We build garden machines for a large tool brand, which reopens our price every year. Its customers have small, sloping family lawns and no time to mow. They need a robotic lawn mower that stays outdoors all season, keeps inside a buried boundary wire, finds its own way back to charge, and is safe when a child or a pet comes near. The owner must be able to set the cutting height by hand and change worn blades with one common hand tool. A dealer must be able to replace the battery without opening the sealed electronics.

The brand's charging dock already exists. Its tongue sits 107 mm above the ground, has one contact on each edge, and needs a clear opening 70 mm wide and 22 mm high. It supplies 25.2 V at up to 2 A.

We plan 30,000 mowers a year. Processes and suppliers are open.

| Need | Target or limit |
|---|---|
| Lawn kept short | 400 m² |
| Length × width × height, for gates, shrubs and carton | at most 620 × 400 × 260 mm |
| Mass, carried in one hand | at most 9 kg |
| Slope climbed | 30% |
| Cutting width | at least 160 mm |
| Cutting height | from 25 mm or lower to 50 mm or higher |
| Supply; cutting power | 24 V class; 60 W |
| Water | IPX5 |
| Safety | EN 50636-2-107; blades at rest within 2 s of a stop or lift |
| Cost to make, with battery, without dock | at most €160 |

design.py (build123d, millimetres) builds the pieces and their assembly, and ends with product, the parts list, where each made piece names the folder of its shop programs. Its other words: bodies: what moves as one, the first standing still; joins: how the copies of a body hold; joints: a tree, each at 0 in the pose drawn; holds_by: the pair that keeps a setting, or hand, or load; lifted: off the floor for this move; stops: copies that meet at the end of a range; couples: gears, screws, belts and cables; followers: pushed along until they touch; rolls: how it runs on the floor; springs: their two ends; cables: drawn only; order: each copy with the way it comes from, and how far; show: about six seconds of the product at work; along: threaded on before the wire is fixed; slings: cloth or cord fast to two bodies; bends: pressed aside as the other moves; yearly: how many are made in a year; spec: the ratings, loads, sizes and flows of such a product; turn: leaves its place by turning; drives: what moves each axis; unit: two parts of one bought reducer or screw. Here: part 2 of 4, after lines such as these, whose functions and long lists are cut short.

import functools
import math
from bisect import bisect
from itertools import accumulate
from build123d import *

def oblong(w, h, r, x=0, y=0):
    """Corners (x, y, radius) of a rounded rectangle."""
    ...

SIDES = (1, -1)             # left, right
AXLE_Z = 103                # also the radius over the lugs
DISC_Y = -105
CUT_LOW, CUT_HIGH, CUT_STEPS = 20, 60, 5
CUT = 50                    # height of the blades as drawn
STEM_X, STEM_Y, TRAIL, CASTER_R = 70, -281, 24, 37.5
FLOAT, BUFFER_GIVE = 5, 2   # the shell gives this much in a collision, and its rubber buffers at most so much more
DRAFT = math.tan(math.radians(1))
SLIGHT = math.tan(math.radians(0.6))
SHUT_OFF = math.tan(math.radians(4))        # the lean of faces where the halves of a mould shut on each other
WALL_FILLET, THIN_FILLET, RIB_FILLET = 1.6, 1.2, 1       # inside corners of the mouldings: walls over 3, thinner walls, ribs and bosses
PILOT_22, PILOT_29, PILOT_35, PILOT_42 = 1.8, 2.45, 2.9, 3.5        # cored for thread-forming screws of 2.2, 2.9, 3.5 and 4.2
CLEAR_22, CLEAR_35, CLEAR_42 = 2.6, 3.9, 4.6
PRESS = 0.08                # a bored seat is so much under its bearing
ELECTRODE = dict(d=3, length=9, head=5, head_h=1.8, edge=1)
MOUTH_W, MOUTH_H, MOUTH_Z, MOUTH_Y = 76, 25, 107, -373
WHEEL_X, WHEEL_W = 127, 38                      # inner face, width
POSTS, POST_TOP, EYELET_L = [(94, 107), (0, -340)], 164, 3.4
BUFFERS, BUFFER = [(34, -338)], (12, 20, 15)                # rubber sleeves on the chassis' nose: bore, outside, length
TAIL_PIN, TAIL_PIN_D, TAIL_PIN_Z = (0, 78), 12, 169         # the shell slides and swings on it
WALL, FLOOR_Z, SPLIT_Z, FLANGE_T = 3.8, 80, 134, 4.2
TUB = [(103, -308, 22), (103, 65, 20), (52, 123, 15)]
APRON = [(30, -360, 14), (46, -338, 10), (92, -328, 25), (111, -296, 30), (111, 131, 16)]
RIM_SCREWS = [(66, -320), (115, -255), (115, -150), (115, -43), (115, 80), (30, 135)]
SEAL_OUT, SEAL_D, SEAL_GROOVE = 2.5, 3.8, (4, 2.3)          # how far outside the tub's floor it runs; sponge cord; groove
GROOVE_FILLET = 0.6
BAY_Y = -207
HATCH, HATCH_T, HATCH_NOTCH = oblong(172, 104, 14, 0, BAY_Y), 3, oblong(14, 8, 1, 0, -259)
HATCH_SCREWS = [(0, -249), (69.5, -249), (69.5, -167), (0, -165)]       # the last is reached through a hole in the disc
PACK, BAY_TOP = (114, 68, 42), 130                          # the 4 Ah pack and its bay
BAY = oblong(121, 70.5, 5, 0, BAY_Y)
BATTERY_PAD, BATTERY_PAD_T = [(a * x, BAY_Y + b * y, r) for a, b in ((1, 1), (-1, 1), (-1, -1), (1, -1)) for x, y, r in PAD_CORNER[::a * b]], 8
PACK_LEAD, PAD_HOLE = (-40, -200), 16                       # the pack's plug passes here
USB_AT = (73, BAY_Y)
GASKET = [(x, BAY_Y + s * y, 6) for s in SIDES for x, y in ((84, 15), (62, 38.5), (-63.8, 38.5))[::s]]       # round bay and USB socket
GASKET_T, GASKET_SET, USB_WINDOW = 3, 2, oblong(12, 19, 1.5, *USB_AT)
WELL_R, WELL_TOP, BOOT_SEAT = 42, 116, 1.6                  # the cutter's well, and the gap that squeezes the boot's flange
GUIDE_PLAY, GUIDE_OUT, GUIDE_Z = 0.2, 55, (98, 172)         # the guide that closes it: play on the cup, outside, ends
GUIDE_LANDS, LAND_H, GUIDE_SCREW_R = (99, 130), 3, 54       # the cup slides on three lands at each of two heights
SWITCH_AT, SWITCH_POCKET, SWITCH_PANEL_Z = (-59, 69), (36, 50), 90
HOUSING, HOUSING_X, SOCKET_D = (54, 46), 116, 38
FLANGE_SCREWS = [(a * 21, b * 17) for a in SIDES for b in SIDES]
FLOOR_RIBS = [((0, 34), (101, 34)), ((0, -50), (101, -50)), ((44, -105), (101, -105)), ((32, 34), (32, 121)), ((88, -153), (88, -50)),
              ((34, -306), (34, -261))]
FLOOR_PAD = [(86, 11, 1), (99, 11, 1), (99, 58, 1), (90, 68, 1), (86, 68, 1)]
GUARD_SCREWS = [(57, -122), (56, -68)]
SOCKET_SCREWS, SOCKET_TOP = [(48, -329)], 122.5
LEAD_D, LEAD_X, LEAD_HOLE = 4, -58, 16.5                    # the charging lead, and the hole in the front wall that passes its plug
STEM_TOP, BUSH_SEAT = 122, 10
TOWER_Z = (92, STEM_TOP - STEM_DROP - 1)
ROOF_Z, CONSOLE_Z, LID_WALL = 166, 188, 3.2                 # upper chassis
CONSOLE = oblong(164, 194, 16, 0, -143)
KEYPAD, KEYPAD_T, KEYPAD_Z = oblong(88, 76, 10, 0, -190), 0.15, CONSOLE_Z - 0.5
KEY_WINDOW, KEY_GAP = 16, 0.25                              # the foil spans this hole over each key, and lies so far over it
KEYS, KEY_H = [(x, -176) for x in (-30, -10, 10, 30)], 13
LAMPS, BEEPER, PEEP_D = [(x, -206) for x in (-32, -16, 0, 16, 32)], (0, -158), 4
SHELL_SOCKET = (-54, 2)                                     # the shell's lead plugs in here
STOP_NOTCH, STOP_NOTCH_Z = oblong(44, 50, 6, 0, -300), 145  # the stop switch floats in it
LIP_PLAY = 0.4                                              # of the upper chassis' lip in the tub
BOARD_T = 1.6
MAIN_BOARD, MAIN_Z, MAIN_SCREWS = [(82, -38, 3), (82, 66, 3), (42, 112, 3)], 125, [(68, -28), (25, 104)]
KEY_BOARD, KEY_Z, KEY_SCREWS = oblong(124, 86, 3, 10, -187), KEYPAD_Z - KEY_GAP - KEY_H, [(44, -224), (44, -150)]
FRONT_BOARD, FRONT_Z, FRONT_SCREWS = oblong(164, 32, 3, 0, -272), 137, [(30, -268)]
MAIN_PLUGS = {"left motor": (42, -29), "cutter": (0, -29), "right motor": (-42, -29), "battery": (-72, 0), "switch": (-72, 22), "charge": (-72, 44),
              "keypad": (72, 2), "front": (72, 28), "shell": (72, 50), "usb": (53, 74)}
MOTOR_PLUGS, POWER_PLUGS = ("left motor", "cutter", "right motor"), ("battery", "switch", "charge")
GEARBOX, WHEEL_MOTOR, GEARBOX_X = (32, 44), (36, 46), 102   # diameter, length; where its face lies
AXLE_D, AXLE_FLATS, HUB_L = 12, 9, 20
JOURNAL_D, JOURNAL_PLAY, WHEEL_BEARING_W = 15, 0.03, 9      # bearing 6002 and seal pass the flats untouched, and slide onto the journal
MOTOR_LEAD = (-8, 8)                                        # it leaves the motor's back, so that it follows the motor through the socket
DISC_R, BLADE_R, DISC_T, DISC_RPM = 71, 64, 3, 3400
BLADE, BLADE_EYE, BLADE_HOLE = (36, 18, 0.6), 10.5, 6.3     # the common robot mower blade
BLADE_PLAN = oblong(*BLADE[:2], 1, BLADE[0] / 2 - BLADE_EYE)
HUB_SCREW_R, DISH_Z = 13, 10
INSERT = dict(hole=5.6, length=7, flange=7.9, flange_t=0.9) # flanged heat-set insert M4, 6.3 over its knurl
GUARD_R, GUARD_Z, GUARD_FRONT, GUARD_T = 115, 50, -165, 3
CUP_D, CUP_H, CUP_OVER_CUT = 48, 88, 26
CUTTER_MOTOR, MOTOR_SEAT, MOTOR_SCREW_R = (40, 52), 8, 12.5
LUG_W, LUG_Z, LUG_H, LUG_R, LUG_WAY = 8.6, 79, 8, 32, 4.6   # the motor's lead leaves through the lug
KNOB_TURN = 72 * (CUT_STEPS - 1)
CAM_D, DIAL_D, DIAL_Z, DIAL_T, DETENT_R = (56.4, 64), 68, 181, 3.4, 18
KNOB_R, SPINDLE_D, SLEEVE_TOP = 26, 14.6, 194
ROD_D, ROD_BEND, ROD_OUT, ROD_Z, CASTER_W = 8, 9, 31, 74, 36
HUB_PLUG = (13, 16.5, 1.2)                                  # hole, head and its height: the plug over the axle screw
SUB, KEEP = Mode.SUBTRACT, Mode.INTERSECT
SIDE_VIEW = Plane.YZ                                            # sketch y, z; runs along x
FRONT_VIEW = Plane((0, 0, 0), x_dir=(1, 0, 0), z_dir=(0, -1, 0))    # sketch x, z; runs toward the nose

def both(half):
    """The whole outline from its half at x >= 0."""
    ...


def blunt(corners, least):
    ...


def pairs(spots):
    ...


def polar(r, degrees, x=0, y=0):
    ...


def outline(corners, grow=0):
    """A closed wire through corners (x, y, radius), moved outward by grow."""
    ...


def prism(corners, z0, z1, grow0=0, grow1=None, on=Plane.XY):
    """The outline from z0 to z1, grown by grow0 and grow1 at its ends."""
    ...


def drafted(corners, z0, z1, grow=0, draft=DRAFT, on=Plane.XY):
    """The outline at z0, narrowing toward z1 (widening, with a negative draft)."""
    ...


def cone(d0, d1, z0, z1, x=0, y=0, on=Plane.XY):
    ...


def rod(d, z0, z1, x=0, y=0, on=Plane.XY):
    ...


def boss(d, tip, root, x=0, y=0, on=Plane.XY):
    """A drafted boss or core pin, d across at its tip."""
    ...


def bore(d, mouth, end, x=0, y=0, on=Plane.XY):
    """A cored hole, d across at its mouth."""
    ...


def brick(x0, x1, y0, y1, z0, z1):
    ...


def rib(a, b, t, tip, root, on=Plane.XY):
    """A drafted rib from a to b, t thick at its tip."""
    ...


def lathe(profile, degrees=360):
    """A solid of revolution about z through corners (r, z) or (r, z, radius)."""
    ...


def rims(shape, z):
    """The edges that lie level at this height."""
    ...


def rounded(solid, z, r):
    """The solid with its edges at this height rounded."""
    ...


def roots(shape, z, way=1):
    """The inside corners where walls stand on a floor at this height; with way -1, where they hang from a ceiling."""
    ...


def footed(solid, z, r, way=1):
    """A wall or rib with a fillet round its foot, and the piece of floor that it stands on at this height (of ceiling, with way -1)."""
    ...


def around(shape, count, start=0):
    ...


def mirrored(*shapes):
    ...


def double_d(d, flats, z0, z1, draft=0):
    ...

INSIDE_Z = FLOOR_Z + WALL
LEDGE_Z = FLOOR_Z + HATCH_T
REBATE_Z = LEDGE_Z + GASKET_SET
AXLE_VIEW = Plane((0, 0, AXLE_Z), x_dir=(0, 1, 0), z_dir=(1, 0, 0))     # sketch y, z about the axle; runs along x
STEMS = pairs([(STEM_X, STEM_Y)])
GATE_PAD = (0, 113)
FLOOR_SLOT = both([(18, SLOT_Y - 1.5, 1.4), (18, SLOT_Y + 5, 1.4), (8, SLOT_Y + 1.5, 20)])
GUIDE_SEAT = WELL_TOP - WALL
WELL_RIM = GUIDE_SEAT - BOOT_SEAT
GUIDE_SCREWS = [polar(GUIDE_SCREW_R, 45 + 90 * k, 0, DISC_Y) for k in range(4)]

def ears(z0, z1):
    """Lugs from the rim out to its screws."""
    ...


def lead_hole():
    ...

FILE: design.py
def underside_hollows(grow):
    """What is sunk into the lower chassis from below: battery bay, cutter well, caster and switch pockets; grown, their walls."""
    z = FLOOR_Z + (1 if grow else -1)
    panel, roof = min(grow, 2), min(grow, LID_WALL)
    sunk = lambda solid, top, wall: rounded(solid, top, WALL_FILLET + wall)
    return [drafted(HATCH, z, LEDGE_Z + grow, grow + 0.3), drafted(HATCH_NOTCH, z, LEDGE_Z + grow, grow), drafted(GASKET, z, REBATE_Z + grow, grow + 0.3),
            sunk(drafted(BAY, z, BAY_TOP + roof, grow), BAY_TOP + roof, roof), drafted(FLOOR_SLOT, z, LEDGE_Z + grow, grow),
            cone(2 * (WELL_R + grow), 2 * (WELL_R + grow) - 1.4, z, WELL_RIM, 0, DISC_Y),
            *(sunk(cone(25 + 2 * grow, 22 + 2 * grow, z, TOWER_Z[0] + grow, *p), TOWER_Z[0] + grow, grow) for p in STEMS),
            sunk(drafted(oblong(*SWITCH_POCKET, 7, *SWITCH_AT), z, SWITCH_PANEL_Z + panel, grow, 0.25), SWITCH_PANEL_Z + panel, panel)]


def tub_room():
    """The room in the tub, less the walls of its hollows and the ribs on its floor."""
    hatch, notch, rebate, bay, slot, *others = underside_hollows(WALL)
    steps = bay + rebate
    walls = [steps.fillet(WALL_FILLET, roots(steps, REBATE_Z + WALL)), notch, slot, *(footed(wall, INSIDE_Z, WALL_FILLET) for wall in (hatch, *others))]
    ribs = mirrored(*(footed(rib(a, b, 2.2, FLOOR_Z + 22, FLOOR_Z + 1), INSIDE_Z, RIB_FILLET) for a, b in FLOOR_RIBS))
    return rounded(drafted(both(TUB), INSIDE_Z, SPLIT_Z + 1, -WALL, -DRAFT), INSIDE_Z, WALL_FILLET).cut(*walls, *ribs)


def motor_housing():
    """The left wheel motor's socket, cored from outside."""
    w, h = HOUSING
    tube_wall = boss(44.4, HOUSING_X + 1, 100, on=AXLE_VIEW)
    cores = [*(bore(PILOT_35, HOUSING_X, HOUSING_X - 13, *p, AXLE_VIEW) for p in FLANGE_SCREWS),
             *(drafted(oblong(10, 27, 1, a * 19.8, 0), HOUSING_X, 104, 0, SLIGHT, AXLE_VIEW) - tube_wall for a in SIDES),
             *(drafted(oblong(6, 9, 0.6, a * 14.6, b * 16.5), HOUSING_X, 104, 0, SLIGHT, AXLE_VIEW) - tube_wall for a in SIDES for b in SIDES),
             rod(42.8, HOUSING_X - 1.5, HOUSING_X, on=AXLE_VIEW), bore(SOCKET_D + 0.2, HOUSING_X, 99, on=AXLE_VIEW)]
    body = drafted(oblong(w, h, 6), 100, HOUSING_X, 0, SLIGHT, AXLE_VIEW)
    wall = Plane((TUB[0][0] + (AXLE_Z - FLOOR_Z) * DRAFT, 0, AXLE_Z), x_dir=(0, 1, 0), z_dir=(1, 0, -DRAFT))
    foot = wall.location * footed(wall.to_local_coords(body), 0, WALL_FILLET)
    return body + (foot & brick(0, HOUSING_X, -w, w, FLOOR_Z + 3, SPLIT_Z)), cores


@functools.cache
def make_lower_chassis():
    housing, cores = motor_housing()
    with BuildPart() as tub:
        # tub, rim and motor sockets
        add(drafted(both(TUB), FLOOR_Z, SPLIT_Z, 0, -DRAFT))
        fillet(tub.edges().group_by(Axis.Z)[0], 3)
        add([drafted(both(APRON), SPLIT_Z, SPLIT_Z - FLANGE_T), *ears(SPLIT_Z - FLANGE_T, SPLIT_Z), *mirrored(housing)])
        fillet(roots(tub, SPLIT_Z - FLANGE_T, -1), WALL_FILLET)
        add(tub_room(), mode=SUB)
        add(underside_hollows(0), mode=SUB)
        # caster towers, and the pins that carry the buffers
        add([*(bore(17.3, TOWER_Z[0] + 1, TOWER_Z[1], *p) for p in STEMS), *(boss(BUFFER[0], SPLIT_Z + BUFFER[2], SPLIT_Z - 1, *p) for p in pairs(BUFFERS))])
        add([bore(6.8, SPLIT_Z + BUFFER[2], SPLIT_Z - 5, *p) for p in pairs(BUFFERS)], mode=SUB)
        # screw bosses
        add([*(boss(8.4, SPLIT_Z - 16.5, SPLIT_Z - 1, *p) for p in pairs(RIM_SCREWS)),
             *(boss(7.2, LEDGE_Z + 14.5, LEDGE_Z + 1, *p) for p in pairs(HATCH_SCREWS)),
             *(boss(7.2, FLOOR_Z + 14.5, FLOOR_Z + 1, *p) for p in pairs(GUARD_SCREWS)),
             *(boss(7.2, SOCKET_TOP, SPLIT_Z - 1, *p) for p in pairs(SOCKET_SCREWS)),
             *(cone(7.6, 9.6, GUIDE_SEAT, FLOOR_Z + 1, *p) for p in GUIDE_SCREWS),
             *(cone(7, 9.5, MAIN_Z, FLOOR_Z + 1, *p) for p in pairs(MAIN_SCREWS))])
        # ribs that locate the battery
        x = PACK[0] / 2 + 0.8
        add(mirrored(*(rib((x, BAY_Y + s * 20), (x + 4, BAY_Y + s * 20), 1.6, BAY_TOP - 28, BAY_TOP + 1) for s in SIDES)))
        # ribbed seats under the rear posts, and the pads on the floor
        seat = bore(30, SPLIT_Z - 1, SPLIT_Z - 18) - boss(26, SPLIT_Z, SPLIT_Z - 19)
        with Locations(*pairs(POSTS[:1])):
            add(seat.fuse(*around(rib((10.4, 0), (14, 0), 1.8, SPLIT_Z - 17, SPLIT_Z - 1), 8)))
        add([*mirrored(drafted(FLOOR_PAD, FLOOR_Z + 1, FLOOR_Z - 1.1)), rod(9, FLOOR_Z + 1, FLOOR_Z - 1.1, *GATE_PAD),
             rib(GATE_PAD, (0, GATE_PAD[1] - 9), 2, FLOOR_Z - 1.1, FLOOR_Z + 1)])
        # groove for the rim seal
        groove_w, groove_h = SEAL_GROOVE
        with BuildSketch(Plane.XY.offset(SPLIT_Z)):
            add(Face(outline(both(TUB), SEAL_OUT + groove_w / 2)))
            add(Face(outline(both(TUB), SEAL_OUT - groove_w / 2)), mode=SUB)
        extrude(amount=groove_h, dir=(0, 0, -1), mode=SUB)
        fillet(roots(tub, SPLIT_Z - groove_h), GROOVE_FILLET)
        # bores of the towers and of the sockets
        add([*(rod(BUSH_SEAT, *TOWER_Z, *p) for p in STEMS), *mirrored(*cores)], mode=SUB)
        # cored holes for the screws
        add([*(bore(PILOT_42, SPLIT_Z, SPLIT_Z - 14.2, *p) for p in pairs(RIM_SCREWS)),
             *(bore(PILOT_35, LEDGE_Z, LEDGE_Z + 12.2, *p) for p in pairs(HATCH_SCREWS)),
             *(bore(PILOT_35, FLOOR_Z, FLOOR_Z + 12.2, *p) for p in pairs(GUARD_SCREWS)),
             *(bore(PILOT_35, SOCKET_TOP, SPLIT_Z + 1, *p) for p in pairs(SOCKET_SCREWS)),
             *(bore(PILOT_35, GUIDE_SEAT, GUIDE_SEAT - 11, *p) for p in GUIDE_SCREWS), *(cone(5, 3.8, FLOOR_Z, GUIDE_SEAT - 13.5, *p) for p in GUIDE_SCREWS),
             *(bore(PILOT_29, MAIN_Z, MAIN_Z - 10, *p) for p in pairs(MAIN_SCREWS)),
             *(cone(5, 3.2, FLOOR_Z, MAIN_Z - 12.5, *p) for p in pairs(MAIN_SCREWS))], mode=SUB)
        # openings for the posts, the main switch, the USB socket and the leads
        add([*(rod(15, SPLIT_Z - 5, SPLIT_Z + 1, *p) for p in pairs(POSTS)),
             prism(oblong(13.1, 19.3, 0, *SWITCH_AT), FLOOR_Z, SWITCH_PANEL_Z + 3),
             prism(oblong(8.2, 15.2, 0.5, *USB_AT), FLOOR_Z, REBATE_Z + WALL + 1),
             rod(PAD_HOLE, BAY_TOP - 1, BAY_TOP + 4, *PACK_LEAD), lead_hole()], mode=SUB)
        # shallow recesses in the floor
        z = FLOOR_Z - 1, FLOOR_Z + 1.2
        add([*mirrored(prism(oblong(13, 18, 1, 92.5, -1), *z), rod(7, *z, 52, 14), rod(3.5, FLOOR_Z - 2, FLOOR_Z + 0.5, 93, 59),
                       rod(16, z[0], FLOOR_Z + 0.5, 52, 14), prism(oblong(48, 40, 7, STEM_X - 1, STEM_Y - 2), *z)),
             prism(oblong(18, 13, 1.5, 0, -296), *z)], mode=SUB)
    return tub.part


def dome(inset):
    """The upper chassis over its flange, or the room in it."""
    z = SPLIT_Z + (-4 if inset else 1)
    grow = -2.8 - inset + (SPLIT_Z - z) * 2 * DRAFT
    low, high = drafted(both(TUB), z, ROOF_Z - inset, grow, 2 * DRAFT), drafted(CONSOLE, ROOF_Z - 8, CONSOLE_Z - inset, -inset, 3 * DRAFT)
    low, high = (s.fillet(6 - inset, s.edges().group_by(Axis.Z)[-1]) for s in (low, high))
    notch = rounded(drafted(STOP_NOTCH, STOP_NOTCH_Z - inset, ROOF_Z + 1, inset, -2 * DRAFT), STOP_NOTCH_Z - inset, WALL_FILLET + inset)
    body = low + high
    body = body.fillet(WALL_FILLET + inset, roots(body, ROOF_Z - inset)) - notch
    brim = rims(body, ROOF_Z - inset).filter_by(lambda e: e.distance_to(notch) < 0.01 and notch.distance_to(e @ 0.5) < 0.01)
    return body.fillet(THIN_FILLET + LID_WALL - inset, brim)


@functools.cache
def make_upper_chassis():
    top = SPLIT_Z + LID_WALL
    under, mouth = CONSOLE_Z - LID_WALL, (SPLIT_Z - INSIDE_Z) * DRAFT - WALL
    detent = polar(DETENT_R, 90, 0, DISC_Y)
    slot = oblong(TAIL_PIN_D + 0.5, TAIL_PIN_D + 2 * (FLOAT + BUFFER_GIVE) + 1, 3, *TAIL_PIN)
    with BuildPart() as cover:
        # flange, dome, and the lip that centres it in the tub
        add([drafted(both(TUB), SPLIT_Z, top, 7.8), *ears(top, SPLIT_Z), dome(0), drafted(both(TUB), SPLIT_Z, SPLIT_Z - 3, mouth - LIP_PLAY, 0.15)])
        fillet(roots(cover, top), WALL_FILLET)
        add(dome(LID_WALL), mode=SUB)
        # sleeve of the knob with its lead-in, seat of the detent, and the boards' bosses
        add([boss(21.5, SLEEVE_TOP, under + 1, 0, DISC_Y), boss(10, under + 9.5, under + 1, *detent),
             *(boss(6, KEY_Z, under + 1, *p) for p in pairs(KEY_SCREWS)), *(boss(6, FRONT_Z, ROOF_Z - 1, *p) for p in pairs(FRONT_SCREWS))])
        add([bore(SPINDLE_D + 0.3, under - 1, SLEEVE_TOP, 0, DISC_Y), rod(SPINDLE_D + 3, SLEEVE_TOP - 2.7, SLEEVE_TOP, 0, DISC_Y),
             cone(SPINDLE_D + 2.6, SPINDLE_D, under, under + 2, 0, DISC_Y), rod(6.1, under, under + 7, *detent)], mode=SUB)
        # guide for the shell's tail pin
        add(drafted(slot, ROOF_Z - 1, ROOF_Z + 11, 2.4, SLIGHT) - drafted(slot, ROOF_Z, ROOF_Z + 12, 0, -SLIGHT))
        fillet(roots(cover, ROOF_Z) + roots(cover, CONSOLE_Z), RIB_FILLET)
        # ticks of the height scale, and the keypad's bed with its holes
        with BuildSketch(Plane.XY.offset(CONSOLE_Z)):
            with Locations((0, DISC_Y)), PolarLocations(KNOB_R + 5, CUT_STEPS, -90):
                Rectangle(6, 1.2)
        extrude(amount=-0.5, mode=SUB)
        add(prism(KEYPAD, KEYPAD_Z, CONSOLE_Z + 1, 0.2), mode=SUB)
        with BuildSketch(Plane.XY.offset(CONSOLE_Z)):
            with Locations(*KEYS):
                Circle(KEY_WINDOW / 2)
            with Locations(*LAMPS, BEEPER):
                Circle(PEEP_D / 2)
        extrude(amount=-LID_WALL - 1, mode=SUB)
        # holes for the screws and for the shell's socket
        add([*(bore(PILOT_29, KEY_Z, under + 1, *p) for p in pairs(KEY_SCREWS)),
             *(bore(PILOT_29, FRONT_Z, ROOF_Z - 2.5, *p) for p in pairs(FRONT_SCREWS)),
             *(rod(CLEAR_42, SPLIT_Z - 1, top + 1, *p) for p in pairs(RIM_SCREWS)),
             rod(16.2, ROOF_Z - 4, ROOF_Z + 1, *SHELL_SOCKET)], mode=SUB)
    return cover.part


# Soft closed-cell EPDM sponge, ASTM D1056 2A1: a solid cord would bend the chassis' ears apart
def make_rim_seal():
    path = outline(both(TUB), SEAL_OUT)
    with BuildPart() as seal:
        with BuildSketch(Plane(path @ 0, z_dir=path % 0)):
            Circle(SEAL_D / 2)
        sweep(path=path)
    return seal.part


def make_battery_hatch():
    with BuildPart() as hatch:
        add(prism(HATCH, 0, HATCH_T))
        with Locations(*pairs(HATCH_SCREWS)):
            Cylinder(CLEAR_35 / 2, 3 * HATCH_T, mode=SUB)
            Cylinder(4, 1.6, mode=SUB)
    return hatch.part


def make_hatch_gasket():
    with BuildPart() as gasket:
        with BuildSketch():
            add(Face(outline(GASKET)))
            add([Face(outline(BAY)), Face(outline(USB_WINDOW))], mode=SUB)
        extrude(amount=GASKET_T)
    return gasket.part


def make_battery_pad():
    with BuildPart() as pad:
        with BuildSketch():
            add(Face(outline(BATTERY_PAD)))
            with Locations(PACK_LEAD):
                Circle(PAD_HOLE / 2, mode=SUB)
        extrude(amount=BATTERY_PAD_T)
    return pad.part


def make_keypad_foil():
    with BuildPart() as foil:
        with BuildSketch():
            add(Face(outline(KEYPAD)))
            with Locations(BEEPER):
                Circle(PEEP_D / 2, mode=SUB)
        extrude(amount=KEYPAD_T)
    return foil.part


def guard_profile():
    """r, z, radius of the guard's wall: it slopes down from the plate and turns up in a lip."""
    t, r = GUARD_T, GUARD_R
    return [(80, FLOOR_Z, 0), (r - 18, FLOOR_Z, 10 + t), (r - 6.5 + t, GUARD_Z + t, 0.6), (r - 1.8, GUARD_Z + t, 0), (r - 1.6, GUARD_Z + 6, 0), (r + 0.4, GUARD_Z + 6, 0),
            (r + 0.2, GUARD_Z, 3), (r - 5.8, GUARD_Z, 3), (r - 19.8, FLOOR_Z - t, 10), (80, FLOOR_Z - t, 0)]


def guard_front():
    """All that lies ahead of the guard's open end."""
    y = GUARD_FRONT - DISC_Y
    return prism([(-200, GUARD_Z - 1, 0), (y, GUARD_Z - 1, 0), (y + 6, FLOOR_Z + 1, 0), (-200, FLOOR_Z + 1, 0)], -200, 200, on=SIDE_VIEW)


def make_guard():
    reach = DISC_Y - GUARD_FRONT
    with BuildPart() as guard:
        wall = Face(FRONT_VIEW.location * outline(guard_profile()))
        revolve(wall, Axis.Z, 180)
        add(mirrored(Solid.extrude(wall, (0, -reach, 0))))
        add([rod(162, FLOOR_Z - GUARD_T, FLOOR_Z) & brick(-90, 90, 0, 90, 0, 99), brick(-81, 81, -reach, 0, FLOOR_Z - GUARD_T, FLOOR_Z)])
        add([drafted(oblong(196, 60, 10, 0, -75), FLOOR_Z + 1, 66, 0, DRAFT), rod(2 * WELL_R - 2, 70, 90), guard_front(),
             *(rod(CLEAR_35, 70, 90, x, y - DISC_Y) for x, y in pairs(GUARD_SCREWS))], mode=SUB)
    return guard.part


def make_shell_post():
    """Its foot buttons into the chassis, where a sleeve locks it; a screw through an eyelet in its crown holds the shell."""
    h, t = POST_TOP - SPLIT_Z, FLANGE_T
    with BuildPart() as post:
        add(lathe([(4.8, -t - 2.5), (8.2, -t - 2.5), (9.5, -t - 0.8), (9.5, -t), (7.5, -t), (7.5, 0), (11, 0), (11, 2), (8.2, 5, 2), (7.8, h, 1.5), (2.5, h), (2.5, h - 3),
                   (4.8, h - 3)]))
    return post.part


def make_buffer():
    return tube(*BUFFER)


# ---------------------------------------------------------------- charging socket
SOCKET_FRONT, SOCKET_BACK, SOCKET_T = MOUTH_Y + FLOAT + BUFFER_GIVE, -317, 2.6
CONTACT_SCREW_X, CONTACT_W, CONTACT_T = 20, 16, 0.4
CONTACT_ROOT, CONTACT_TAIL, CONTACT_LEG, CONTACT_TIP = 33, 18, 33, 8
CONTACT_BENDS, CONTACT_R, CONTACT_REST = (99, 34), 1.2, 16

def make_charge_socket():
    mouth = oblong(MOUTH_W - 1, MOUTH_H - 0.5, 4, 0, MOUTH_Z)
    with BuildPart() as socket:
        add(drafted(mouth, -SOCKET_FRONT, -SOCKET_BACK, SOCKET_T, SLIGHT, FRONT_VIEW))
        add(mirrored(drafted(oblong(23, 3.6, 0, 43, SOCKET_TOP - 1.4), -SOCKET_FRONT, 322, 0, SLIGHT, FRONT_VIEW)))      # wings for its screws
        # ribs under its floor
        floor, front, back = MOUTH_Z - MOUTH_H / 2, SOCKET_FRONT + 0.5, SOCKET_BACK - 1.5
        ribs = [((15, front), (15, back)), ((32, front + 0.5), (27, -348)), ((27, -348.6), (27, back))]
        add([*mirrored(*(rib(a, b, 1.5, floor - 5, floor - 1) for a, b in ribs)), rib((-27.75, back), (27.75, back), 1.5, floor - 5, floor - 1)])
        room = drafted(mouth, -SOCKET_FRONT, -SOCKET_BACK + SOCKET_T, 0, SLIGHT, FRONT_VIEW)
        add(room.fillet(THIN_FILLET, room.edges().group_by(Axis.Y)[-1]), mode=SUB)
        add([boss(6, -SOCKET_BACK + 10, -SOCKET_BACK + 1, x, MOUTH_Z, FRONT_VIEW) for x in (CONTACT_SCREW_X, -CONTACT_SCREW_X)])
        x, y = polar(CONTACT_REST, -CONTACT_BENDS[0], CONTACT_ROOT - CONTACT_T / 2 - 1, SOCKET_BACK + CONTACT_T / 2)
        add(mirrored(rib((x, MOUTH_Z - 6), (x, MOUTH_Z + 6), 2, -y, -SOCKET_BACK + 1, FRONT_VIEW)))        # the contacts bear on these
        add(cone(21, 20.6, MOUTH_Z - MOUTH_H / 2 - 1, MOUTH_Z - MOUTH_H / 2 - 6, *POSTS[1]))      # round seat under the front post
        add([*mirrored(prism(oblong(5.8, CONTACT_W + 0.6, 0.3, CONTACT_ROOT + 1, MOUTH_Z), -SOCKET_BACK - 1, -SOCKET_BACK + 4, on=FRONT_VIEW),
                       bore(PILOT_29, -SOCKET_BACK, -SOCKET_BACK + 11, CONTACT_SCREW_X, MOUTH_Z, FRONT_VIEW)),
             rod(16, 80, MOUTH_Z, *POSTS[1]), rod(12, MOUTH_Z, 130, *POSTS[1]), *(rod(CLEAR_35, 110, 130, *p) for p in pairs(SOCKET_SCREWS))], mode=SUB)
    return socket.part


def make_charge_contact():
    """A leaf in its own plan: the tail lies along x, the leg bends toward -y."""
    first, second = CONTACT_BENDS
    knee = polar(CONTACT_LEG, -first)
    line = [(-CONTACT_TAIL, 0), (0, 0), knee, polar(CONTACT_TIP, second - first, *knee)]
    with BuildPart() as contact:
        with BuildSketch(Plane.XY.offset(-CONTACT_W / 2)):
            with BuildLine():
                FilletPolyline(*line, radius=CONTACT_R + CONTACT_T / 2)
            trace(line_width=CONTACT_T)
        extrude(amount=CONTACT_W)
        add(rod(3.2, -2, 2, CONTACT_SCREW_X - CONTACT_ROOT, 0, FRONT_VIEW), mode=SUB)
    return contact.part


def make_rain_electrode():
    d, length, head, height, edge = ELECTRODE.values()
    with BuildPart() as electrode:
        add(lathe([(0, height), (head / 2, height, edge), (head / 2, 0), (d / 2, 0), (d / 2, 0.4 - length), (d / 2 - 0.3, -length), (0, -length)]))
    return electrode.part


# ---------------------------------------------------------------- wheel drive; z points outward, from the chassis' socket for the flange and from the gearbox's face for the rest
FACE_Z, SHOULDER_Z = GEARBOX_X - HOUSING_X, WHEEL_X - HOUSING_X
GEARBOX_SCREWS, GEARBOX_HEAD = [polar(13, 45 + 90 * k) for k in range(4)], 5.8
BEARING_Z, FLANGE_TOP, WHEEL_SEAT, WHEEL_LEAD_IN = FACE_Z + 6, 9, 32 - PRESS, 0.6


def make_motor_flange():
    w, h = HOUSING
    with BuildPart() as flange:
        add(drafted(oblong(w, h, 6), 0, 8))
        add(drafted(oblong(w - 4, h - 4, 4), 8, 3.5), mode=SUB)
        add([bore(39, 1, FLANGE_TOP), bore(SOCKET_D - 0.2, 0, FACE_Z), *(rod(7.4, 1, 3.5, *p) for p in FLANGE_SCREWS)])
        # the bored seat of bearing and seal, and the gearbox's pilot
        add([rod(WHEEL_SEAT, BEARING_Z, FLANGE_TOP), cone(WHEEL_SEAT + 2 * WHEEL_LEAD_IN, WHEEL_SEAT, FLANGE_TOP, FLANGE_TOP - WHEEL_LEAD_IN),
             cone(28.2, 28.6, FACE_Z + 3, BEARING_Z), rod(20.1, FACE_Z, 0)], mode=SUB)
        with Locations(*GEARBOX_SCREWS):
            add([rod(3.3, FACE_Z, BEARING_Z), rod(GEARBOX_HEAD, FACE_Z + 3, BEARING_Z)], mode=SUB)
        with Locations(*FLANGE_SCREWS):
            add([rod(CLEAR_35, 0, 9), rod(7.2, 3.5, 9)], mode=SUB)
    return flange.part


def make_gearbox_case():
    d, length = GEARBOX
    with BuildPart() as case:
        add(lathe([(6.05, 2), (10, 2), (10, 0), (d / 2, 0), (d / 2, -length), (3, -length), (3, 3 - length), (d / 2 - 3, 3 - length), (d / 2 - 3, -12), (6.05, -12)]))
        add([rod(3, -7, 0, *p) for p in GEARBOX_SCREWS], mode=SUB)
    return case.part


def make_gearbox_output():
    seat, shoulder, r = WHEEL_X - GEARBOX_X, BEARING_Z - FACE_Z, (JOURNAL_D - JOURNAL_PLAY) / 2
    with BuildPart() as output:
        add([rod(24, -30, -12.1), rod(AXLE_D, -13, seat), double_d(AXLE_D, AXLE_FLATS, seat, seat + HUB_L - 0.1), rod(8, seat, seat + HUB_L + 12)])
        add(lathe([(0, 2.2), (r + 1.5, 2.2), (r + 1.5, shoulder), (r, shoulder), (r, seat - 1.5), (r - 0.6, seat), (0, seat)]))      # shoulder, journal and lead-in
        add(lathe([(AXLE_D / 2 + 0.2, seat + HUB_L - 1.3), (AXLE_D / 2 + 0.2, seat + HUB_L), (AXLE_D / 2 - 0.6, seat + HUB_L)]), mode=SUB)
        chamfer(output.edges().sort_by(Axis.Z)[-1], 0.8)
    return output.part


def make_wheel_stator():
    (d, length), top = WHEEL_MOTOR, -GEARBOX[1]
    with BuildPart() as stator:
        add(lathe([(2.05, top), (d / 2, top, 1), (d / 2, top - length, 1.5), (0, top - length), (0, top - length + 3), (2.05, top - length + 3), (2.05, top - length + 8),
                   (9, top - length + 8), (9, top - 5), (2.05, top - 5)]))
        add(rod(6, top - length, top - length - 1, *MOTOR_LEAD))
    return stator.part


def make_wheel_rotor():
    length, top = WHEEL_MOTOR[1], -GEARBOX[1]
    with BuildPart() as rotor:
        add([rod(4, top - length + 3.1, -31), rod(17, top - length + 8.1, top - 5.1), rod(7, top + 4, -30.5)])
    return rotor.part


# ---------------------------------------------------------------- casters
CASTER_T = 3.4


def caster_half(depth, foot=0):
    """Half of the wheel from its middle plane up, depth under its surface."""
    r, h = CASTER_R - depth, CASTER_W / 2 - depth
    return lathe([(0, h), (r - 3.5 + 0.2 * depth, h, 5 - depth), (r - 0.3, CASTER_W / 4.8, 20 - depth), (r, foot), (0, foot)])


def caster_bowl():
    """The half's wall, with the grooves of its tread."""
    r, h = CASTER_R, CASTER_W / 2
    groove = prism([(r - 0.9, -1, 0), (r - 1.3, h / 2.4, 0), (r - 3, h, 0), (r + 2, h, 0), (r + 2, -1, 0)], -2, 2, on=FRONT_VIEW)
    groove &= drafted(oblong(2 * r + 6, 1.9, 0), -1, h, 0, -DRAFT)
    return caster_half(0).cut(caster_half(CASTER_T, -1), *around(groove, 14, 6))


BEARING_SEATS, SEAT_END, CASTER_SEAT, SEAT_LIP = (0, -7), 7, 22 - PRESS, 18.6       # two bearings side by side on crush ribs
COVER_ROOM = 0.4                                # between the cover and the bearings, so that the weld seats first
WELD_LIP = (CASTER_R - CASTER_T + 1.3, 2)       # radius and height of the shear joint, which melts 0.2 deep
AXLE_PIN_D = 2.5
AXLE_PIN_X = -(SEAT_END + 1 + AXLE_PIN_D / 2)   # the cross pin behind the wheel's spacer ring


@functools.cache
def make_caster_wheel():
    h = CASTER_W / 2
    with BuildPart() as wheel:
        add(caster_bowl())
        # hub, ribs, and the lip that the cover is welded to
        mouth, (lip_r, lip_h), r = BEARING_SEATS[1], WELD_LIP, CASTER_SEAT / 2
        web = drafted(oblong(CASTER_R - 12, 1.8, 0, CASTER_R / 2 + 6), 0, h, 0, -DRAFT) & caster_half(CASTER_T / 2)
        inner = CASTER_R - CASTER_T
        add([cone(27.6, 28.4, mouth, h - 1), *around(web, 6), lathe([(inner, 0), (lip_r, 0), (lip_r, 0.5 - lip_h), (lip_r - 0.4, -lip_h), (inner + 0.1, -lip_h)])])
        add([bore(22.6, mouth, SEAT_END), boss(SEAT_LIP, SEAT_END, h), bore(22, h, SEAT_END + 2.5)], mode=SUB)
        add(around(prism([(r + 0.4, mouth, 0), (r + 1, mouth, 0), (r + 1, SEAT_END, 0), (r, SEAT_END, 0), (r, mouth + 1.2, 0)], -0.4, 0.4, on=FRONT_VIEW), 4))
    return wheel.part


@functools.cache
def make_caster_cover():
    h = CASTER_W / 2
    with BuildPart() as cover:
        add(caster_bowl())
        add(boss(21.4, SEAT_END + COVER_ROOM, h - 1) - bore(17.6, SEAT_END, h))       # it shuts the bearings in
        add([lathe([(r - 0.5, h - 0.6), (r + 0.5, h - 0.6), (r + 1.2, h + 0.5), (r - 1.2, h + 0.5)]) for r in (13, 18, 23)], mode=SUB)
        hole, head, sunk = HUB_PLUG
        add([rod(hole, SEAT_END, h), rod(head + 0.4, h - sunk, h), rod(2 * WELD_LIP[0], 0, WELD_LIP[1] + 0.2)], mode=SUB)
    return cover.part


ROD_PATH = [(0, 0, STEM_TOP), (0, 0, ROD_Z), (-ROD_OUT, 0, ROD_Z), (-ROD_OUT, TRAIL, CASTER_R), (-BEARING_SEATS[1], TRAIL, CASTER_R)]
ROD_TAP = 10


def make_caster_rod():
    with BuildPart() as crank:
        with BuildLine() as path:
            corners = [Vector(p) for p in ROD_PATH]
            at = corners[0]
            for a, b, c in zip(corners, corners[1:], corners[2:]):
                come, go = (b - a).normalized(), (c - b).normalized()
                Line(at, b - come * ROD_BEND)
                at = b + go * ROD_BEND
                TangentArc(b - come * ROD_BEND, at, tangent=come)
            Line(at, corners[-1])
        with BuildSketch(Plane(ROD_PATH[0])):
            Circle(ROD_D / 2)
        sweep(path=path.wire())
        for d, depth in ((4, ROD_TAP), (3.3, ROD_TAP + 2)):
            add([rod(d, STEM_TOP, STEM_TOP - depth), rod(d, ROD_PATH[-1][0], ROD_PATH[-1][0] - depth, TRAIL, CASTER_R, SIDE_VIEW)], mode=SUB)
        add(rod(AXLE_PIN_D, CASTER_R - ROD_D, CASTER_R + ROD_D, AXLE_PIN_X, TRAIL), mode=SUB)
    return crank.part


STEM_CAP = (-7, 20.6)       # its foot and its crown, from the top of the tower


def make_stem_cap():
    """Stretched over a caster's tower, it keeps water out of the chassis."""
    low, high = STEM_CAP
    with BuildPart() as cap:
        add(lathe([(8.2, low), (10.1, low), (9.7, high, 2), (0, high), (0, high - 1.6), (7.9, high - 1.6, 0.6)]))
    return cap.part


# ---------------------------------------------------------------- cutter; z is 0 under the blades
PAD_Z, RING_Z = BLADE[2] + 0.4, 5
HUB_Z = (6, DISH_Z + DISC_T, DISH_Z + DISC_T + 5, CUP_OVER_CUT - 1)     # nose, flange from and to, top
HUB_D, HUB_FLANGE_D, HUB_HOLE, SHAFT_D, SHAFT_END, SET_SCREW_Z = 17, 36, 4.5, 8, 9, 21.5
BLADE_ANGLES = [-90 + 120 * k for k in range(3)]
HUB_SCREWS = [polar(HUB_SCREW_R, a + 60) for a in BLADE_ANGLES]


def pad_hollow(grow=0):
    """What is cored out behind a blade's pad."""
    low, high = PAD_Z + DISC_T - grow, RING_Z + DISC_T + 1
    dish = lambda r0, r1: lathe([(0, low), (r0, low, THIN_FILLET), (r1, high), (0, high)])
    return dish(38 + grow / 2, 43 + 1.5 * grow).translate((90, 0, 0)) & dish(DISC_R + grow - 2.5, DISC_R + grow - 2.25)


@functools.cache
def make_disc():
    t = DISC_T
    envelope = cone(2 * DISC_R - 0.4, 2 * DISC_R, PAD_Z, RING_Z + 1)
    pad = lathe([(0, PAD_Z), (40, PAD_Z), (44, RING_Z, WALL_FILLET), (45, RING_Z), (45, RING_Z + 1), (0, RING_Z + 1)])
    with BuildPart() as disc:
        add(lathe([(HUB_D / 2 + 0.1, DISH_Z), (28, DISH_Z), (44, RING_Z), (DISC_R, RING_Z, 0.8), (DISC_R + 0.1, RING_Z + 5), (DISC_R - 2.1, RING_Z + 5),
                   (DISC_R - 2.3, RING_Z + t, RIB_FILLET),
                   (44.5, RING_Z + t), (28.5, DISH_Z + t), (HUB_D / 2 + 0.1, DISH_Z + t)]))
        add(around(pad.translate((90, 0, 0)) & envelope, 3, BLADE_ANGLES[0]))                           # blade pads
        add(around(pad_hollow() - boss(12, 12, 0, BLADE_R, 0), 3, BLADE_ANGLES[0]), mode=SUB)
        add([*(rod(INSERT["hole"], 0, 12, *polar(BLADE_R, a)) for a in BLADE_ANGLES), *(rod(7.5, 0, 12, *polar(61, a + 60)) for a in BLADE_ANGLES),
             *(rod(4.4, 0, 20, *p) for p in HUB_SCREWS)], mode=SUB)
    return disc.part


BEVEL = 20


def make_blade():
    length, width, t = BLADE
    run = t / math.tan(math.radians(BEVEL))
    with BuildPart() as blade:
        with BuildSketch(SIDE_VIEW.offset(-BLADE_EYE)):
            Polygon((-width / 2, 0), (width / 2, 0), (width / 2 - run, t), (run - width / 2, t), align=None)
        extrude(amount=length)
        add(prism(BLADE_PLAN, 0, t), mode=KEEP)
        Cylinder(BLADE_HOLE / 2, 2, mode=SUB)
    return blade.part


BLADE_SCREW = dict(head=8.4, head_h=2.4, shoulder=6, shoulder_h=PAD_Z + 0.1, length=6, relief=3.1, relief_h=1.1, socket=2.5, socket_h=1.6)


def make_blade_screw():
    """z is 0 at its shoulder, and the thread points down."""
    s = BLADE_SCREW
    top = s["shoulder_h"] + s["head_h"]
    with BuildPart() as screw:
        add(lathe([(0, -s["length"]), (2, -s["length"]), (2, -s["relief_h"]), (s["relief"] / 2, -s["relief_h"]), (s["relief"] / 2, 0), (s["shoulder"] / 2, 0),
                   (s["shoulder"] / 2, s["shoulder_h"]), (s["head"] / 2, s["shoulder_h"]), (s["head"] / 2, top - 0.8), (s["head"] / 2 - 0.8, top), (0, top)]))
        with BuildSketch(Plane.XY.offset(top)):
            RegularPolygon(s["socket"] / 2, 6, major_radius=False)
        extrude(amount=-s["socket_h"], mode=SUB)
    return screw.part


def make_disc_hub():
    nose, under, over, top = HUB_Z
    r, big = HUB_D / 2, HUB_FLANGE_D / 2
    with BuildPart() as hub:
        with BuildSketch(FRONT_VIEW):
            Polygon((HUB_HOLE / 2, nose), (r - 0.5, nose), (r, nose + 0.5), (r, under), (big, under), (big, over), (r, over), (r, top - 0.5), (r - 0.5, top),
                    (SHAFT_D / 2 + 0.3, top), (SHAFT_D / 2, top - 0.3), (SHAFT_D / 2, SHAFT_END), (HUB_HOLE / 2, SHAFT_END), align=None)
        revolve(axis=Axis.Z)
        add([*(rod(4, under, over, *p) for p in HUB_SCREWS), rod(4, 0, r, 0, SET_SCREW_Z, FRONT_VIEW)], mode=SUB)
    return hub.part


# The motor
MOTOR_Z = CUP_OVER_CUT + MOTOR_SEAT
MOTOR_SCREWS, SCREW_RING = [polar(MOTOR_SCREW_R, 45 + 90 * k) for k in range(4)], 1.15


def make_cutter_stator():
    d, length = CUTTER_MOTOR
    with BuildPart() as stator:
        add(lathe([(4.05, -1), (6, -1), (6, 0), (d / 2, 0, 1), (d / 2, length, 1.5), (0, length), (0, length - 3), (4.05, length - 3), (4.05, length - 9), (10, length - 9),
                   (10, 8), (4.05, 8)]))
        add([rod(3, 0, 6, *p) for p in MOTOR_SCREWS], mode=SUB)
    return stator.part


def make_cutter_rotor():
    length, end = CUTTER_MOTOR[1], SHAFT_END - MOTOR_Z
    with BuildPart() as rotor:
        add([rod(SHAFT_D - 0.02, end, length - 3.1), rod(19, 8.1, length - 9.1)])
        add([brick(-4, 4, -5, -3.5, end, end + 16), rod(4, end, end + 9)], mode=SUB)
    return rotor.part


def make_motor_cup():
    with BuildPart() as cup:
        add(lathe([(0, 0), (CUP_D / 2 - 0.8, 0), (CUP_D / 2, 0.8), (CUP_D / 2, CUP_H), (0, CUP_H)]))
        # the lug that runs between the two ramps, and the way for the lead through it
        add(prism(both([(LUG_W / 2, LUG_Z, LUG_W / 2 - 0.05), (LUG_W / 2, LUG_Z + LUG_H, 0.9)]), -22, -LUG_R, on=FRONT_VIEW))
        way = both([(LUG_WAY / 2, LUG_Z + 2, LUG_WAY / 2 - 0.05), (LUG_WAY / 2 + 0.1, CUP_H + 1, 0)])
        add([boss(CUTTER_MOTOR[0] + 1.2, 2.8, CUP_H + 1), prism(way, -18, -LUG_R - 1, on=FRONT_VIEW)], mode=SUB)
        # the motor's seat, with an O-ring round each screw
        add([boss(21, MOTOR_SEAT, 2), *(boss(9.4, MOTOR_SEAT, 2, *p) for p in MOTOR_SCREWS)])
        add([rod(15.95, 0, 5), rod(12.1, 0, 9)], mode=SUB)
        with Locations(*MOTOR_SCREWS):
            add([rod(3.3, 0, 9), rod(6.8, MOTOR_SEAT - SCREW_RING, 9)], mode=SUB)
    return cup.part


def guide_bore(land):
    """A bore that widens both ways from a short parallel land."""
    r, (low, high), top = (CUP_D + GUIDE_PLAY) / 2, GUIDE_Z, land + LAND_H
    return lathe([(0, low), (r + (land - low) * DRAFT, low), (r, land), (r, top), (r + (high - top) * DRAFT, high), (0, high)])


def guide_sectors():
    """The three sectors that carry the upper lands; the lower lands lie between them. They lean for the mould's shut-off."""
    return around(drafted([(3, 0, 0), (*polar(40, -30, 3), 0), (*polar(40, 30, 3), 0)], GUIDE_Z[0] - 1, GUIDE_Z[1] + 1, 4.3, SHUT_OFF), 3, 30)


def make_cutter_guide():
    """The cup's guide. Its skirt centres it on the well, and its flange clamps the boot's flange on the well's rim."""
    r, (low, high), (lower, upper) = WELL_R + WALL - 0.5, GUIDE_Z, GUIDE_LANDS
    screws = [(x, y - DISC_Y) for x, y in GUIDE_SCREWS]
    with BuildPart() as guide:
        add(lathe([(0, GUIDE_SEAT), (r, GUIDE_SEAT, THIN_FILLET), (r + 0.1, WELL_RIM - 3), (r + 0.7, WELL_RIM - 4), (r + 2.3, WELL_RIM - 4), (r + 2.4, GUIDE_SEAT), (r + 2.3, WELL_TOP),
                   (0, WELL_TOP)]))
        add(around(drafted([(r + 1, -7, 0), (GUIDE_SCREW_R + 5, -4.5, 4), (GUIDE_SCREW_R + 5, 4.5, 4), (r + 1, 7, 0)], GUIDE_SEAT, WELL_TOP), len(screws), 45))
        add([bore(GUIDE_OUT, WELL_TOP - 1, end) for end in GUIDE_Z])
        fillet(roots(guide, WELL_TOP) + roots(guide, GUIDE_SEAT, -1).filter_by(lambda e: e.radius < WELL_R), WALL_FILLET)
        add([guide_bore(lower).cut(*guide_sectors()), *(guide_bore(upper) & sector for sector in guide_sectors())], mode=SUB)
        # lead-in, the slot for the cup's lug, and the screws' holes
        add(cone(CUP_D + 3.5, CUP_D + 0.5, high, high - 2.5), mode=SUB)
        add([rib((0, 20), (0, 30), LUG_W + 0.3, CUT_LOW + CUP_OVER_CUT + LUG_Z - 2, high + 1), *(rod(CLEAR_35, low, high, *p) for p in screws)], mode=SUB)
    return guide.part


BOOT_T, COLLAR_H = 1.2, 7
BOOT_FOLDS, FOLD_W = 5, 3.6     # soft EPDM, 40 Shore A, so that the knob can stretch it; a fold's wall is 1 thick and this wide along the radius
BOOT_Z = (CUT + CUP_OVER_CUT + 1, WELL_RIM + BOOT_T)
BOOT_R = (CUP_D / 2 - 0.1, WELL_R - 3.4)


def boot_line():
    """r, z of the boot's inside, from the cup's collar to its flange."""
    low, high = BOOT_Z[0] + COLLAR_H, WELL_RIM - 3
    radii = [BOOT_R[0], *((28.5, 36.8)[k % 2] for k in range(1, 2 * BOOT_FOLDS - 1)), BOOT_R[1]]
    run = [0, *accumulate(abs(a - b) for a, b in zip(radii, radii[1:]))]        # all folds have one slope
    return [(BOOT_R[0], BOOT_Z[0]), *((r, low + (high - low) * s / run[-1]) for r, s in zip(radii, run)), (BOOT_R[1], BOOT_Z[1])]


def make_boot():
    line = boot_line()
    (r0, z0), (_, z1), *folds, (r2, z2), (_, top) = line
    outside = [(r0 + BOOT_T, z0), (r0 + BOOT_T, z1 - 0.9), *((r + FOLD_W, z) for r, z in folds), (r2 + 1.6, z2 - 0.6), (r2 + 1.6, top)]
    with BuildPart() as boot:
        add(lathe([*line, *reversed(outside)]))
        add(lathe([(r0 + 0.5, z0), (r0 + 2.4, z0), (r0 + 2.4, z0 + 1.2), (r0 + 0.5, z0 + 1.2)]))      # bead under the tie
        # flange, and the bead that is squeezed by a fifth between guide and well
        with BuildSketch(FRONT_VIEW):
            with Locations((WELL_R - 3, WELL_RIM)):
                Rectangle(4, BOOT_T, align=Align.MIN)
            with Locations((WELL_R + 0.2, WELL_RIM)):
                Rectangle(2, BOOT_SEAT / 0.8, align=Align.MIN)
        revolve(axis=Axis.Z)
    return boot.part


def cam_height(angle):
    """Height of the ramp at this angle; the cup's lug lies at 90 degrees."""
    return CUT + CUP_OVER_CUT + LUG_Z - 0.2 + (angle - 90) * (CUT_HIGH - CUT_LOW) / KNOB_TURN


CAM_TOP = 90 + KNOB_TURN * (CUT_HIGH - CUT) / (CUT_HIGH - CUT_LOW)      # angle of the highest setting
FINGER = CAM_TOP + (360 - KNOB_TURN) / 2
TONGUE_TOP = DIAL_Z + DIAL_T - 0.5


def finger_wedge(grow=0):
    """The cam's upright finger, which ends the turn at the lug on both sides."""
    spread = (360 - KNOB_TURN) / 2
    apex = (LUG_W / 2 - 0.1) / math.sin(math.radians(spread))
    return drafted([(apex, 0, 0), (*polar(50, -spread, apex), 0), (*polar(50, spread, apex), 0)], WELL_TOP, DIAL_Z, grow, SLIGHT / 1.1).rotate(Axis.Z, FINGER)


def ramp(rise, level):
    """All that lies between the helix, moved up by rise, and a level."""
    first, last, count = CAM_TOP - KNOB_TURN - 12, CAM_TOP + 12, 27
    section = lambda a: [(*polar(r, a), z) for r, z in ((22, level), (35, level), (35, cam_height(a) + rise), (22, cam_height(a) + rise))]
    return Solid.make_loft([Wire.make_polygon(section(first + (last - first) * k / (count - 1))) for k in range(count)])


def cam_track(grow=0):
    """The ramp, and the ledge inside the finger that leads from its top back to its foot: the mould parts along both."""
    high, low, level = cam_height(CAM_TOP) + 2, cam_height(CAM_TOP - KNOB_TURN), WELL_TOP - 1
    ledge = prism([(-20, level, 0), (-20, high, 0), (-8, high, 0), (11, low, 0), (20, low, 0), (20, level, 0)], 18, 40, grow, on=SIDE_VIEW)
    return ramp(grow, level) + (ledge.rotate(Axis.Z, FINGER) & finger_wedge(grow))


def make_height_cam():
    (inner, outer), top = CAM_D, DIAL_Z + DIAL_T
    tongue = prism(both([(6, DIAL_Z - 1, 0), (6, TONGUE_TOP - 1, 0), (5, TONGUE_TOP, 0)]), 20, 40, on=SIDE_VIEW).rotate(Axis.Z, FINGER)      # it keys into the dial
    with BuildPart() as cam:
        add([cam_track(), (finger_wedge() + tongue) - cone(inner, inner + 1.4, WELL_TOP, top)])
        add(cone(outer, outer - 1.4, WELL_TOP, top), mode=KEEP)
        add([cone(inner, inner - 1.4, WELL_TOP, top), cone(inner + 2, inner - 2, WELL_TOP, WELL_TOP + 2)], mode=SUB)      # the chamfer clears the guide's fillet
    return cam.part


SPINDLE_TOP = SLEEVE_TOP + 11


def make_height_dial():
    top = DIAL_Z + DIAL_T
    with BuildPart() as dial:
        # the upper ramp, which pushes the cup down against its boot
        inner, outer = (d / 2 for d in CAM_D)
        add(lathe([(inner + 0.7, WELL_TOP), (outer - 0.7, WELL_TOP), (outer, DIAL_Z, RIB_FILLET), (outer + 1.8, DIAL_Z), (outer + 1.8, DIAL_Z + 0.5),
                   (inner - 1.8, DIAL_Z + 0.5), (inner - 1.8, DIAL_Z), (inner, DIAL_Z, RIB_FILLET)]))
        add(finger_wedge(0.3), mode=SUB)
        add(ramp(LUG_H + 1.7, DIAL_Z + 1), mode=KEEP)
        # plate and spindle, with the notch for the cam's tongue, the screw's blind hole and the detents
        add([rod(DIAL_D, DIAL_Z, top), bore(SPINDLE_D, top, SLEEVE_TOP), double_d(11.1, 8.1, SLEEVE_TOP, SPINDLE_TOP, SLIGHT)])
        fillet(roots(dial, top), WALL_FILLET)
        chamfer(dial.edges().filter_by(GeomType.CIRCLE).filter_by_position(Axis.Z, SLEEVE_TOP - 0.1, SLEEVE_TOP + 0.1).sort_by(SortBy.RADIUS)[-1], 0.5)
        add([brick(26.8, 35, -6.2, 6.2, DIAL_Z, top).rotate(Axis.Z, FINGER), rounded(bore(8.4, DIAL_Z, SLEEVE_TOP - 2), SLEEVE_TOP - 2, WALL_FILLET),
             bore(PILOT_35, SPINDLE_TOP, SLEEVE_TOP + 0.5), *(cone(0.6, 4.2, top - 1.5, top, *polar(DETENT_R, 90 + 72 * k)) for k in range(CUT_STEPS))], mode=SUB)
    return dial.part


KNOB_Z = (CONSOLE_Z + 1, SPINDLE_TOP + 2.4)     # its rim, and the seat of its screw
KNOB_BAR = [(-6, KNOB_R - 4, 4), (-6, -KNOB_R + 10, 3), (0, -KNOB_R + 3, 1.5), (6, -KNOB_R + 10, 3), (6, KNOB_R - 4, 4)]


def make_height_knob():
    (low, top), bar = KNOB_Z, KNOB_BAR
    with BuildPart() as knob:
        add([lathe([(0, low), (KNOB_R, low), (KNOB_R - 0.4, top - 4.6, 2), (0, top - 4.6)]), drafted(bar, top - 6, top + 6, 1, 0.05), cone(19, 18, top - 6, top + 6)])
        fillet(roots(knob, top - 4.6), RIB_FILLET)
        room = rounded(cone(2 * KNOB_R - 4.8, 2 * KNOB_R - 5.4, low, top - 7), top - 7, THIN_FILLET)
        room += rounded(drafted(blunt(bar, 4), top - 8, top + 3.6, -1.4, 0.05), top + 3.6, THIN_FILLET)
        add(room - cone(16.4, 17, SLEEVE_TOP + 0.1, top + 5), mode=SUB)
        add([double_d(11.3, 8.3, SLEEVE_TOP, SPINDLE_TOP, SLIGHT), rod(CLEAR_35, low, top), boss(7.6, top, top + 7)], mode=SUB)
    return knob.part


# ---------------------------------------------------------------- boards
def bare_board(corners, screws, pins=()):
    with BuildPart() as board:
        with BuildSketch():
            add(Face(outline(corners)))
            with Locations(*pairs(screws)):
                Circle(1.6, mode=SUB)
            for pin in pins:
                with Locations(pin):
                    Circle(0.85, mode=SUB)
        extrude(amount=BOARD_T)
    return board.part


def make_main_board():
    return bare_board(both(MAIN_BOARD), MAIN_SCREWS, [(MAIN_PLUGS[name][0], MAIN_PLUGS[name][1] + k * 3.96) for name in POWER_PLUGS for k in (-1, 0, 1)])


def make_keypad_board():
    return bare_board(KEY_BOARD, KEY_SCREWS)


def make_front_board():
    return bare_board(FRONT_BOARD, FRONT_SCREWS)


# ---------------------------------------------------------------- standard parts and units
def turned(profile, *hollows):
    with BuildPart() as part:
        add(lathe(profile))
        if hollows:
            add(hollows, mode=SUB)
    return part.part


def tube(inside, outside, length):
    return turned([(inside / 2, 0), (outside / 2, 0), (outside / 2, length), (inside / 2, length)])


def hexagon(flats, z0, z1):
    return prism([(*polar(flats / math.sqrt(3), 60 * k), 0) for k in range(6)], z0, z1)


def pan_screw(d, length, head, height, point=0):
    """A pan head with a cross recess; with a point, it forms its own thread."""
    tip = [(0.1 * d, -length), (d / 2, point - length)] if point else [(0.4 * d, -length), (d / 2, 0.1 * d - length)]
    cross = [brick(-a * d, a * d, -b * d, b * d, height * 0.45, height + 1) for a, b in ((0.5, 0.11), (0.11, 0.5))]
    return turned([(0, -length), *tip, (d / 2, 0), (head / 2, 0), (head / 2, height * 0.55), (head * 0.33, height), (0, height)], *cross)


def tapping_screw(d, length):
    return pan_screw(d, length, 1.9 * d, 0.83 * d, 0.8 * d)


def button_screw(length):
    return turned([(0, -length), (1.55, -length), (2, 0.5 - length), (2, 0), (3.8, 0), (3.8, 0.35), (3.2, 1.2), (1.6, 2.2), (0, 2.2)], hexagon(2.5, 0.9, 3))


def set_screw():
    return turned([(0, -5), (1.55, -5), (2, -4.5), (2, 0), (0, 0)], hexagon(2, -2, 1))


def lock_nut():
    with BuildPart() as nut:
        add([hexagon(13, 0, 6.8), cone(12.2, 10.4, 6.8, 9.2)])
        add(rod(8, 0, 10), mode=SUB)
    return nut.part


def bearing(inside, outside, width):
    """Its inner and its outer ring."""
    race = inside + 0.32 * (outside - inside)
    return tube(inside, race, width), tube(race + 0.6, outside, width)


def o_ring(inside, cord):
    with BuildPart() as part:
        Torus((inside + cord) / 2, cord / 2)
    return part.part


def shaft_seal(inside, outside, width):
    a, b = inside / 2, outside / 2
    return turned([(b, 0), (b, width), (a + 0.8, width), (a, width / 2), (a + 0.5, width / 4), (a + 1.5, width / 4), (a + 1.8, width - 1.4), (b - 1.3, width - 1.4),
                   (b - 1.3, 0)])


FLANGED_BUSH_BORE = 8  # shaft diameter
FLANGED_BUSH_OD = 10  # housing bore
FLANGED_BUSH_L = 7.5  # length in all, flange included
FLANGED_BUSH_FLANGE = 15  # flange diameter
FLANGED_BUSH_T = 1  # flange thickness
FLANGED_BUSH_CH = 0.8  # length of the lead-in outside


def make_flanged_bush_bush():
    with BuildPart() as bush:
        with Locations((0, 0, FLANGED_BUSH_T - FLANGED_BUSH_L)):
            Cylinder(FLANGED_BUSH_OD / 2, FLANGED_BUSH_L, align=(Align.CENTER, Align.CENTER, Align.MIN))
        chamfer(bush.edges().filter_by(GeomType.CIRCLE).sort_by(Axis.Z)[0], FLANGED_BUSH_CH, FLANGED_BUSH_CH * math.tan(math.radians(30)),
                reference=bush.faces().filter_by(GeomType.CYLINDER)[0])
        Cylinder(FLANGED_BUSH_FLANGE / 2, FLANGED_BUSH_T, align=(Align.CENTER, Align.CENTER, Align.MIN))
        Cylinder(FLANGED_BUSH_BORE / 2, 3 * FLANGED_BUSH_L, mode=Mode.SUBTRACT)
        rims = bush.edges().filter_by(GeomType.CIRCLE)
        chamfer(rims.group_by(Axis.Z)[-1].sort_by(SortBy.RADIUS)[0], 0.3 * FLANGED_BUSH_T)
        fillet(rims.group_by(Axis.Z)[-1].sort_by(SortBy.RADIUS)[-1], 0.2 * FLANGED_BUSH_T)
    return bush.part


def panel_socket():
    """An M12 socket that is fitted from the front: a hexagon with its sealing ring, and M16 in the panel."""
    with BuildPart() as socket:
        add([hexagon(18, 0, 4), lathe([(0, -15), (7.2, -15), (8, -14.2), (8, 0), (0, 0)])])
        add(rod(12, -5, 5) - rod(8.4, -5, 2), mode=SUB)
    return socket.part


def angled_plug():
    """The M12 plug of the shell's lead, as it sits in the socket; the cable leaves along x."""
    with BuildPart() as part:
        add([lathe([(0, 2.2), (4.3, 2.2), (4.3, -4), (6, -4), (6, 4), (7.5, 4), (7.5, 15), (6, 15), (6, 28, 3), (0, 28)]), cone(12, 8, 0, 28, 0, 21.5, SIDE_VIEW)])
    return part.part


def lead_grommet():
    """A hollow sleeve that is squeezed into the hole, and a membrane that closes round the lead."""
    r, lead = LEAD_HOLE / 2 + 0.4, LEAD_D / 2
    return turned([(lead, 2), (r + 2, 2, 0.8), (r + 2, -0.3), (r, -0.3), (r, 0.3 - WALL), (r + 0.8, 0.3 - WALL), (r - 1.2, -WALL - 2), (r - 2.2, -WALL - 2),
                   (r - 2.2, 0.5), (lead + 1, 0.5), (lead + 1, -3), (lead, -3)])


def hub_plug():
    """z is 0 under its head; four legs snap behind the cover's wall."""
    hole, head, height = HUB_PLUG
    r, wall = hole / 2 - 0.05, CASTER_T - height
    return turned([(0, height), (head / 2, height, 0.5), (head / 2, 0), (r, 0), (r, -wall - 0.05), (r + 0.45, -wall - 0.05), (r - 0.4, -5.5),
                   (r - 1, -5.5), (r - 1, 0), (0, 0)], brick(-9, 9, -1.5, 1.5, -6, 0), brick(-1.5, 1.5, -9, 9, -6, 0))


def blade_insert():
    """Drawn as it sits once its knurl has melted in; z is 0 under its flange."""
    hole, length, flange, t = INSERT.values()
    return turned([(2, -length), (hole / 2 + 0.04, -length), (hole / 2 + 0.04, 0), (flange / 2, 0), (flange / 2, t), (2, t)])


def thin_nut(flats, d, height):
    with BuildPart() as nut:
        add(hexagon(flats, -height, 0))
        add(rod(d, -height - 1, 1), mode=SUB)
    return nut.part


RING_TERMINAL_HOLE = 3.2  # hole in the ring
RING_TERMINAL_B = 5.7  # ring's outer diameter
RING_TERMINAL_T = 0.75  # ring thickness
RING_TERMINAL_F = 5  # from the stud's axis to the sleeve
RING_TERMINAL_H = 10  # sleeve length
RING_TERMINAL_BARREL = 3.3  # barrel's outer diameter; its bore is BARREL - 2 T
RING_TERMINAL_BARRELL = 4.8  # barrel length
RING_TERMINAL_SLEEVE = 4.3  # sleeve diameter before crimping

def make_ring_terminal_terminal():
    with BuildPart() as terminal:
        with BuildSketch():
            Circle(RING_TERMINAL_B / 2)
            with Locations((RING_TERMINAL_F / 2 - 0.1, 0)):
                Rectangle(RING_TERMINAL_F - 0.2, 0.85 * RING_TERMINAL_BARREL)  # the neck, which runs into the barrel
            Circle(RING_TERMINAL_HOLE / 2, mode=Mode.SUBTRACT)
        extrude(amount=RING_TERMINAL_T)
        with BuildSketch(Plane.YZ.offset(RING_TERMINAL_F - 0.8)):
            with Locations((0, RING_TERMINAL_BARREL / 2)):
                Circle(RING_TERMINAL_BARREL / 2)
                Circle(RING_TERMINAL_BARREL / 2 - RING_TERMINAL_T, mode=Mode.SUBTRACT)
        extrude(amount=RING_TERMINAL_BARRELL)
    return terminal.part


def make_ring_terminal_sleeve():
    with BuildPart() as sleeve:
        with BuildSketch(Plane.YZ.offset(RING_TERMINAL_F)):
            with Locations((0, RING_TERMINAL_BARREL / 2)):
                Circle(RING_TERMINAL_SLEEVE / 2)
                Circle(RING_TERMINAL_BARREL / 2 + 0.03, mode=Mode.SUBTRACT)
        extrude(amount=RING_TERMINAL_H)
        fillet(sleeve.edges().filter_by(GeomType.CIRCLE).group_by(Axis.X)[-1].sort_by(SortBy.RADIUS)[-1], 0.2)
    return sleeve.part


def cable_tie(r):
    with BuildPart() as tie:
        add([lathe([(r, 0), (r + 1.1, 0), (r + 1.1, 3.6), (r, 3.6)]), brick(r + 0.5, r + 4.5, -2.5, 2.5, -0.3, 3.9)])
    return tie.part


def block(w, d, h, r=0.5, *hollows):
    with BuildPart() as part:
        add(prism(oblong(w, d, r), 0, h))
        if hollows:
            add(hollows, mode=SUB)
    return part.part


def plug(w, d, h):
    """A board header with its keyed, latched plug in it."""
    with BuildPart() as part:
        add([prism(oblong(w, d, 0.4), 0, 0.6 * h), prism(oblong(w - 1.4, d - 1.4, 0.4), 0, h), brick(-1.5, 1.5, 0, d / 2 + 1, 0.3 * h, 0.9 * h)])
    return part.part
